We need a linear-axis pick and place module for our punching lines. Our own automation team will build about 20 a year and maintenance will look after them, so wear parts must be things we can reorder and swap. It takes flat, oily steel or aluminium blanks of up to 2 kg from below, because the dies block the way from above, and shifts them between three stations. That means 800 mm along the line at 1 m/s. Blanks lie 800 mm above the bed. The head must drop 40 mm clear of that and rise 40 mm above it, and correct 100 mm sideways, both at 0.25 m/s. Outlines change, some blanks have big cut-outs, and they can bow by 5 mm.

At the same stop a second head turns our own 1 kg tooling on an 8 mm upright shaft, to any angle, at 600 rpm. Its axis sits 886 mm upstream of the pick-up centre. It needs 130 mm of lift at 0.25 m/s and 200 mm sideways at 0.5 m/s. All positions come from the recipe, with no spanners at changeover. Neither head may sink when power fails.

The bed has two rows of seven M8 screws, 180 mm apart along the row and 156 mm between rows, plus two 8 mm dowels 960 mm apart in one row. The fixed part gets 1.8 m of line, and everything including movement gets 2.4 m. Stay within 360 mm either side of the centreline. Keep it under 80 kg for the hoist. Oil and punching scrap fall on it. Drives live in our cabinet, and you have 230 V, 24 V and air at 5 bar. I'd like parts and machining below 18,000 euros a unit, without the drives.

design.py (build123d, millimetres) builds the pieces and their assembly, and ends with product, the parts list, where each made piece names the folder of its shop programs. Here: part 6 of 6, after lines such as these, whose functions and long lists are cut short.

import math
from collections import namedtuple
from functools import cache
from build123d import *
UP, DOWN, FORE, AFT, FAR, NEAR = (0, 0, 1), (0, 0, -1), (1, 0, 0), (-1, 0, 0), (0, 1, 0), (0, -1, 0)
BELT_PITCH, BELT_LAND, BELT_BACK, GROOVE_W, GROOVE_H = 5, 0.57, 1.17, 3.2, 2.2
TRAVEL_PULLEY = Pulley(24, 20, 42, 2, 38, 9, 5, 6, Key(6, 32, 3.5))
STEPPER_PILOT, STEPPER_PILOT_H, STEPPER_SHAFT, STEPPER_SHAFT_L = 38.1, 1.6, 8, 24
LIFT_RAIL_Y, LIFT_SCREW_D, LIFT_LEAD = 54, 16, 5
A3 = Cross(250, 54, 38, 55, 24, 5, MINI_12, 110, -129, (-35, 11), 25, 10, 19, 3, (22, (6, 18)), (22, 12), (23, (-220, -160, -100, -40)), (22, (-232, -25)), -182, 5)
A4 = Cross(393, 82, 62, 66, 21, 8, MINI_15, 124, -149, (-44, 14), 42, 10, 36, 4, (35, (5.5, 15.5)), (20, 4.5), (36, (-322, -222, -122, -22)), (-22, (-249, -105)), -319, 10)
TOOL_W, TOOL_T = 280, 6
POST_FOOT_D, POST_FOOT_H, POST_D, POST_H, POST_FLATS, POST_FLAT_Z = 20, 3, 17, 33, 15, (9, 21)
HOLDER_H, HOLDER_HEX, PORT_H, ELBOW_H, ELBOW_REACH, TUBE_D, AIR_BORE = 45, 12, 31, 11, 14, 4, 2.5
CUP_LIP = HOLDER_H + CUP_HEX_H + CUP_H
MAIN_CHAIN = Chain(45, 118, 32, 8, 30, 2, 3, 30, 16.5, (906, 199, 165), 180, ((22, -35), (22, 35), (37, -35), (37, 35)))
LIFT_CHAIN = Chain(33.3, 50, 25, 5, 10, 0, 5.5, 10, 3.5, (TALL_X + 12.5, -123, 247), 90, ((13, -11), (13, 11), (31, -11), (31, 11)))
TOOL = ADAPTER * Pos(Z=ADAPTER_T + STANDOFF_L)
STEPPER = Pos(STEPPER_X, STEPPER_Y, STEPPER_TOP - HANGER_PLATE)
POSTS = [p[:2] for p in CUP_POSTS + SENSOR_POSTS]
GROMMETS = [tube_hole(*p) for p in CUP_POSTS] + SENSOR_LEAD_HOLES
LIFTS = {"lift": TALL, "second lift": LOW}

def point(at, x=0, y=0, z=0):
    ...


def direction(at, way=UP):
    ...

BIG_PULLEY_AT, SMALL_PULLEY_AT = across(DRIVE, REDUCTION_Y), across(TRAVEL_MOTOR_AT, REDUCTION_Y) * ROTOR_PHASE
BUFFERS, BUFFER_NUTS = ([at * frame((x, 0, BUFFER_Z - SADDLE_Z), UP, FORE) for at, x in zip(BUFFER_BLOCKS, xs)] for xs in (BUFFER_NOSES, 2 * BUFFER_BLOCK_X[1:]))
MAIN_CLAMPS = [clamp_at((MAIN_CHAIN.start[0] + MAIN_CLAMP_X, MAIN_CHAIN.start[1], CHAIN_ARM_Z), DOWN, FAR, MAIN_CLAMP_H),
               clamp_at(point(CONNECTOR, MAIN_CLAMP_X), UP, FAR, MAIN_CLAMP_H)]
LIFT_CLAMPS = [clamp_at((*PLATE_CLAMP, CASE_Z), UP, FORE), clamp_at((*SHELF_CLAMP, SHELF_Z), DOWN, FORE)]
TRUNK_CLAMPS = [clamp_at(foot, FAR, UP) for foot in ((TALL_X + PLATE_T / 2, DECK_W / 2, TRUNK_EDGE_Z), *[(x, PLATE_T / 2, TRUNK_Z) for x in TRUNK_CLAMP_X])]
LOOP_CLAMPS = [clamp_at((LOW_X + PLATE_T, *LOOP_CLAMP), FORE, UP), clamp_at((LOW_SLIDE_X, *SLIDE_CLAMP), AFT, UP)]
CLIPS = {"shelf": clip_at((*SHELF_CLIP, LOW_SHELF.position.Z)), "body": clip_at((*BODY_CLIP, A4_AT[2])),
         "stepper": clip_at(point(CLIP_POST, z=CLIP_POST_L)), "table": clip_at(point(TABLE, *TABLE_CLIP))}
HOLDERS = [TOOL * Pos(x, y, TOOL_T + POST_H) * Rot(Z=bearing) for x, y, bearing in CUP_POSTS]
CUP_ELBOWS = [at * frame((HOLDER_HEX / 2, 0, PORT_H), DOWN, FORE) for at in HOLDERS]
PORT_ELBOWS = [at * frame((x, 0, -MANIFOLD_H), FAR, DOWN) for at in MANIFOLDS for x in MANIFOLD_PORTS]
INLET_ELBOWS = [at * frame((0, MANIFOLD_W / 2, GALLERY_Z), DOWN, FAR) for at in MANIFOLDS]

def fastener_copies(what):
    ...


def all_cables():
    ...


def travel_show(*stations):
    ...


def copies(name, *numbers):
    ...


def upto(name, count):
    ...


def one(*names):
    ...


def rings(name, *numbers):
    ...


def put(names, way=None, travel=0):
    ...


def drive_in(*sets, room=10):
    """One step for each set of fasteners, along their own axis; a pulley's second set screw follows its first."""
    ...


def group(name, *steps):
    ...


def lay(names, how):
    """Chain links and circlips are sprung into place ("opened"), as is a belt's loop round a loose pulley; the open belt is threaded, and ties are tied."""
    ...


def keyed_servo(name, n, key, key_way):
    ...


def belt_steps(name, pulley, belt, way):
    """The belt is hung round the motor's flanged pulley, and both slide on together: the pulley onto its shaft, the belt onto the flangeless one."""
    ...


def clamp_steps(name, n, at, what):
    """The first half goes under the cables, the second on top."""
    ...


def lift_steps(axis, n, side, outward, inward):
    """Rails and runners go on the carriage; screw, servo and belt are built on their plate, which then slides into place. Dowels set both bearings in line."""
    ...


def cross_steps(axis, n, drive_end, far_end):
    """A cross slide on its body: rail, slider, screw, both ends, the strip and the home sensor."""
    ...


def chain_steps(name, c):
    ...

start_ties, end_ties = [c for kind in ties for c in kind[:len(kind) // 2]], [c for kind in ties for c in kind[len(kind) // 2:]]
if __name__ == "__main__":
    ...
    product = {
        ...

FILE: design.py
        "couples": [
            {"follows": "drive shaft", "drive": "travel", "ratio": 360 / (TRAVEL_PULLEY.teeth * BELT_PITCH), "between": ["Travel pulley-1", "Belt clamp-1"], "belt": "Travel belt-1"},
            {"follows": "idler", "drive": "drive shaft", "between": ["Travel pulley-2", "Travel pulley-1"], "belt": "Travel belt-1"},
            {"follows": "travel rotor", "drive": "drive shaft", "between": ["Small pulley-1", "Big pulley-1"], "belt": "Reduction belt-1"},
            *[{"follows": f"{axis} screw", "drive": axis, "ratio": -360 / lead_mm, "between": one(axis.capitalize() + " screw", axis.capitalize() + " nut"), "unit": True}
              for axis, lead_mm in (("lift", LIFT_LEAD), ("second lift", LIFT_LEAD), ("tool slide", A3.lead), ("second slide", A4.lead))],
            *[{"follows": f"{axis} rotor", "drive": f"{axis} screw", "between": [f"Servo pulley-{n}", f"Lift pulley-{n}"], "belt": f"Lift belt-{n}"} for n, axis in enumerate(LIFTS, 1)],
            {"follows": "second slide rotor", "drive": "second slide screw", "between": ["Servo pulley-3", "Slide pulley-1"], "belt": "Slide belt-1"},
        ],
        # Forces are the motors' torque through the gearing at 86 to 95 %. A1 moves 45 kg by 41.25 mm a motor turn, which is 12 times the rotor's inertia;
        # it is set to 3 m/s2, which takes 175 N with friction. The lifts hold 130 N at most.
        # At that rate a 2 kg part pulls with 6 N. The treaded cups grip oiled sheet with a friction of 0.25: with its weight, 15 N on all sixteen and 10 N on eight.
        # An uncovered cup's check valve shuts, so that eight of them leak 8 of the ejector's 30 L/min; the sprung holders follow a bow of 8 mm.
        "drives": [
            {"joint": "travel", "by": one("Travel servo", "Travel servo shaft"), "rated": 345, "peak": 1040, "speed": 1000},
            *[{"joint": axis, "by": copies("Lift servo", n) + copies("Lift servo shaft", n), "rated": 1400, "peak": 4200, "speed": 250, "brake": True} for n, axis in enumerate(LIFTS, 1)],
            {"joint": "tool slide", "by": one("Tool servo", "Tool servo shaft"), "rated": 360, "peak": 1050, "speed": 250},
            {"joint": "second slide", "by": one("Second servo", "Second servo shaft"), "rated": 350, "peak": 1050, "speed": 500},
            {"joint": "stepper", "by": one("Stepper", "Stepper shaft"), "rated": 0.5, "peak": 0.8, "speed": 3600},
        ],
        "tools": [{"on": "Tool plate-1", "at": point(TOOL, 0, 0, TOOL_T + POST_H + CUP_LIP), "payload_kg": 2},
                  {"on": "Stepper shaft-1", "at": point(STEPPER, z=STEPPER_SHAFT_L), "payload_kg": 1}],

        # Electrics. Controller, drives and supplies stand in the host's cabinet, and the unit runs behind the host's interlocked guard. The two-channel stop
        # circuit brakes the drives at 3 m/s2, A1's limits brake them at full torque, and each then cuts them (SS1, then safe torque off); both brakes drop, the windings of the other
        # servos are shorted, as they are when power fails, and the latching vacuum valve stays as it is.
        # Rails: 230 V AC to five servo drives, 1850 W in all, behind a 16 A breaker and a 6 A one for each drive; 48 V DC, fused at 4 A, to the stepper drive, from a 5 A supply on the 230 V that comes with the unit;
        # 24 V DC, fused at 2 A, to brakes, sensors and valve; air at 0.5 MPa. Each drive limits its motor's current.
        # All lines of the main chain end in one connector on the base. Motor cables are shielded chain cables with cores of 0.75 mm2, 9 A alone and 4.5 A in the chain.
        # Earth: a 0.75 mm2 core in each motor's cable, and a 2.5 mm2 wire each from the connector to the base and to the carriage; the anodising is masked under the lugs.
        # A1 servo, 4.2 A (13 A peak): the host plugs straight into its power and encoder plugs. Its overrun, limit and home, and limit sensors have leads to the host.
        # A2 and A6 servos, 2.7 A (8 A peak): 4 G 0.75 with 2 x 0.5 for the 0.3 A brake, on a six-pole plug, and an encoder cable of three pairs, through the main chain.
        # A3 servo, 1.1 A (3.3 A peak): 4 G 0.75 and an encoder cable through both chains; its home sensor has a three-core lead beside them.
        # A4 servo, 1.5 A (4.5 A peak): 4 G 0.75 and an encoder cable through the main chain and the hanging loop.
        # A5 stepper, 2.8 A: 4 x 0.75 and an encoder cable through the main chain, the hanging loop and a level one; its absolute encoder needs no homing.
        # The screw axes have a home sensor each, software limits and buffers.
        # Home sensors of A2, A6 and A4: to the sensor box, and from there by one eight-core cable through the main chain.
        # Valve, vacuum switch and both part sensors: one eight-core cable from the ejector through a loop and both chains, beside the 6 mm air tube.
        "cables": all_cables(),
        "order": [
            put(one("Base profile")), put(upto("Travel rail", 2), UP, 80), *drive_in("travel rails"),
            put(upto("Travel runner", 4), AFT, 520), put(upto("Square nut", 8), AFT, 1060), put(upto("Saddle riser", 4), UP, 40),
            group("saddle", put(one("Saddle")), put(upto("Buffer block", 2), DOWN, 20), *drive_in("buffer blocks"),
                  *[put(names, direction(at), 130) for n, at in enumerate(BUFFERS, 1) for names in (copies("Buffer", n) + copies("Buffer plunger", n), copies("Buffer nut", n))]),
            put(["@saddle"], UP, 60), *drive_in("saddle", "deck dowels"),
            group("drive spindle", put(one("Drive shaft")), put(one("Travel key"), UP, 10), put(one("Travel pulley"), NEAR, 90), *drive_in("drive pulley")),
            group("drive end", put(one("Drive block")), put(one("Drive end plate"), FORE, 20), *drive_in("drive block", "cheek dowels", "motor plate dowels"),
                  group("bearing plate", put(one("Motor plate")), put(rings("Pulley bearing", 2), NEAR, 20)), put(["@bearing plate"], FAR, 20), *drive_in("motor plate"),
                  put(["@drive spindle"], NEAR, 160), put(one("Drive cheek"), NEAR, 20), *drive_in("cheek"), put(rings("Pulley bearing", 1), NEAR, 20),
                  put(one("Bearing cap"), NEAR, 20), *drive_in("bearing cap")),
            put(["@drive end"], AFT, 60), *drive_in("drive end foot", "drive end walls"),
            group("idler end", put(one("Idler shaft")), put(copies("Travel key", 2), UP, 10), put(copies("Travel pulley", 2), NEAR, 70), *drive_in("idler pulley"),
                  put(rings("Pulley bearing", 3), NEAR, 20), put(rings("Pulley bearing", 4), FAR, 20), put(copies("Idler cheek", 1), NEAR, 20), put(copies("Idler cheek", 2), FAR, 20),
                  put(one("Idler end plate"), FORE, 20), *drive_in("idler cheeks")),
            put(["@idler end"], FORE, 110), *drive_in("idler end foot", "idler end walls"),
            put(upto("Belt jaw", 2), UP, 60), lay(one("Travel belt"), "threaded"), put(upto("Belt clamp", 2), UP, 60), *drive_in("tension screw", "tension nut", "belt clamps"),
            put(one("Drive lid"), UP, 20), *drive_in("lid"), put(one("Top cover"), UP, 60), *drive_in("drive end cover", "idler end cover"),
            put(one("Reduction key"), UP, 10), put(one("Big pulley"), FAR, 40), *drive_in("big pulley"),
            keyed_servo("Travel servo", 1, one("Travel servo key"), direction(SMALL_PULLEY_AT, FORE)), put(["@travel servo 1"], NEAR, 60), *drive_in("travel servo", "travel servo nuts"),
            *belt_steps("reduction belt", one("Small pulley"), one("Reduction belt"), FAR), *drive_in("small pulley"),
            put(upto("Cover post", 2), FAR, 20), put(one("Reduction cover"), FAR, 80), *drive_in("reduction cover"),
            put(upto("Slot sensor", 3) + one("Travel flag"), NEAR, 30), *drive_in("travel sensors", "travel flag"),
            *[group(name, put(one(name.capitalize())), *drive_in(f"{name} dowels")) for name in ("low upright", "tall upright")],
            group("carriage frame", put(one("Deck")), put(["@low upright", "@tall upright"], UP, 20), put(one("Gusset"), FAR, 100),
                  *drive_in("under the deck", "low upright", "tall upright", "channel dowels"), put(one("Lift channel"), FORE, 20), *drive_in("channel"),
                  *lift_steps("lift", 1, "Tall", FORE, AFT), *lift_steps("second lift", 2, "Low", AFT, FORE)),
            put(["@carriage frame"], UP, 30), *drive_in("deck"), *clamp_steps("Lift", [1], LIFT_CLAMPS[0], "plate clamp"),
            group("tall slide", put(one("Tall slide")), put(one("Shelf rib") + upto("Shelf cleat", 2), FORE, 20), put(one("Slide foot"), DOWN, 20),
                  *drive_in("rib and cleats", "slide foot", "shelf dowels")),
            put(["@tall slide"], UP, 320), *drive_in("tall slide", "tall nut bracket"), put(one("Shelf"), UP, 70), *drive_in("shelf", "tool slide body dowels"),
            put(one("Lift chain arm"), FORE, 40), *drive_in("lift chain arm"),
            put(one("Tool slide body"), UP, 60), *drive_in("tool slide body"), *cross_steps("tool slide", 1, FAR, NEAR),
            put(one("Coupling box"), FAR, 40), *drive_in("coupling box"), put(one("Coupling"), FAR, 50), put(one("Tool servo", "Tool servo shaft"), FAR, 40), *drive_in("tool servo", "coupling"),
            put(upto("Runner spacer", 2), AFT, 60), *drive_in("spacers"), put(one("Low slide"), AFT, 30), *drive_in("low slide", "low shelf dowels"),
            put(one("Low shelf"), UP, 30), *drive_in("low shelf", "second slide body dowels"),
            group("second slide", put(one("Second slide body")), *cross_steps("second slide", 2, NEAR, FAR), put(one("Belt box plate"), NEAR, 40), *drive_in("belt box plate"),
                  put(one("Slide key"), UP, 10), put(one("Slide pulley"), NEAR, 30), *drive_in("second screw pulley"),
                  keyed_servo("Second servo", 1, copies("Servo key", 3), UP), put(["@second servo 1"], FAR, 40), *drive_in("second servo", "second servo nuts"),
                  *belt_steps("slide belt", copies("Servo pulley", 3), one("Slide belt"), NEAR), *drive_in("second servo pulley"),
                  put(one("Belt box"), NEAR, 40), *drive_in("belt box front", "belt box back"), put(one("Slider cap"), UP, 20), *drive_in("slider cap")),
            put(["@second slide"], UP, 230), *drive_in("second slide body"),
            group("stepper", put(one("Stepper hanger")), put(one("Stepper", "Stepper shaft"), DOWN, 40), *drive_in("stepper"), put(one("Clip post"), DOWN, 80)),
            put(["@stepper"], AFT, 40), *drive_in("hanger", "table dowels"),
            group("table", put(one("Slider table")), put(one("Ejector"), DOWN, 20), *drive_in("ejector")), put(["@table"], UP, 70), *drive_in("table"),
            put(one("Tool riser") + upto("Tool pillar", 2), UP, 20), *drive_in("riser dowels"),
            group("adapter", put(one("Adapter plate")), put(upto("Standoff", 4), UP, 20), *drive_in("standoffs")), put(["@adapter"], UP, 20), *drive_in("adapter"),
            *[group(f"post {n}", put(copies("Cup holder", n) + copies("Cup plunger", n)), put(copies("Post", n), DOWN, 20), put(copies("Elbow", n), direction(at, FORE), 10),
                    put(copies("Check valve", n), UP, 15), put(copies("Cup fitting", n) + copies("Cup", n), UP, 10))
              for n, at in enumerate(HOLDERS, 1)],
            group("tool plate", put(one("Tool plate")), put([f"@post {n + 1}" for n in range(len(HOLDERS))] + copies("Post", len(POSTS) - 1, len(POSTS)), UP, 100),
                  *drive_in("posts"), put(upto("Part sensor", 2), UP, 70), put(upto("Grommet", len(GROMMETS)), DOWN, 20), put(upto("Manifold", 2), DOWN, 20), *drive_in("manifolds"),
                  *[put(copies("Elbow", n), direction(at), 10) for n, at in enumerate(PORT_ELBOWS + INLET_ELBOWS, len(CUP_ELBOWS) + 1)],
                  put(copies("End elbow", 1, 4), AFT, 12), put(copies("End elbow", 2, 3), FORE, 12)),
            put(["@tool plate"], UP, 70), *drive_in("tool plate"),
            put(one("Chain arm"), FAR, 100), *drive_in("chain arm"), put(one("Main chain start"), DOWN, 20), *drive_in("main chain start"),
            *chain_steps("Main chain", MAIN_CHAIN), lay(one("Main chain end"), "opened"),
            put(one("Chain anchor"), AFT, 20), *drive_in("chain anchor"), put(one("Lift chain start", "Lift chain end"), NEAR, 70), *drive_in("lift chain start"),
            put(fastener_copies("lift chain end"), AFT, 45),
            *chain_steps("Lift chain", LIFT_CHAIN), put(one("Chain guard", "Sensor box"), FAR, 30), *drive_in("chain guard", "sensor box"),
            put(one("Connector plate"), FAR, 20), *drive_in("connector plate"), put(one("Chain connector"), UP, 30), *drive_in("connector"),
            *clamp_steps("Main", [2], MAIN_CLAMPS[1], "fixed clamp"), *clamp_steps("Main", [1], MAIN_CLAMPS[0], "main clamp"),
            *[lay([tie], "tied") for tie in start_ties + end_ties], *clamp_steps("Lift", [2], LIFT_CLAMPS[1], "shelf clamp"),
            *clamp_steps("Trunk", [1], TRUNK_CLAMPS[0], "edge clamp"), *clamp_steps("Trunk", [2, 3], TRUNK_CLAMPS[1], "gusset clamps"),
            *clamp_steps("Loop", [1], LOOP_CLAMPS[0], "loop clamp"), *clamp_steps("Loop", [2], LOOP_CLAMPS[1], "slide clamp"),
            put(upto("Cable clip", len(CLIPS)), DOWN, 15), *drive_in(*[f"{name} clip" for name in CLIPS]),
            put(upto("Earth lug", 2), FAR, 10), *drive_in("frame earth", "carriage earth"),
            put(one("Power plug", "Encoder plug"), AFT, 20),  # they come on the servo's leads, which hold them
        ],
        "show": [
            {"move": {"lift": -35, "second lift": -50}, "seconds": 0.5},
            *travel_show(*range(1, 13)),
            {"move": {"tool slide": 50, "second slide": -150}, "seconds": 0.7},
            {"move": {"lift": 50, "second lift": 70, "stepper": 540}, "seconds": 0.8},
            {"move": {"tool slide": -45, "second slide": 50}, "seconds": 0.7},
            *travel_show(*range(11, -1, -1)),
            {"move": {"lift": 0, "second lift": 0, "tool slide": 0, "second slide": 0, "stepper": 0}, "seconds": 0.7},
        ],
        "stands": False,
        "mounted": one("Base profile", "Main chain end"),  # both are screwed to the host's bed
        "part_of": "punching line",
        "spec": {"grams": 60000, "volts": 230, "loads": [{"on": "Tool plate-1", "newtons": 20, "way": DOWN}],
                 # The air is drawn from the cups to the ejector, and its 0.6 bar lie below the atmosphere
                 "flows": [{"of": "air", "bar": 0.6, "in": point(HOLDERS[0], 0, 0, CUP_LIP - 3), "out": point(CUP_ELBOWS[0], 6, 0, ELBOW_H), "bore": 1},
                           *[{"of": "air", "bar": 0.6, "in": point(PORT_ELBOWS[6 * n], 6, 0, ELBOW_H), "out": point(at, 6, 0, ELBOW_H), "bore": 2} for n, at in enumerate(INLET_ELBOWS)]]},
    }
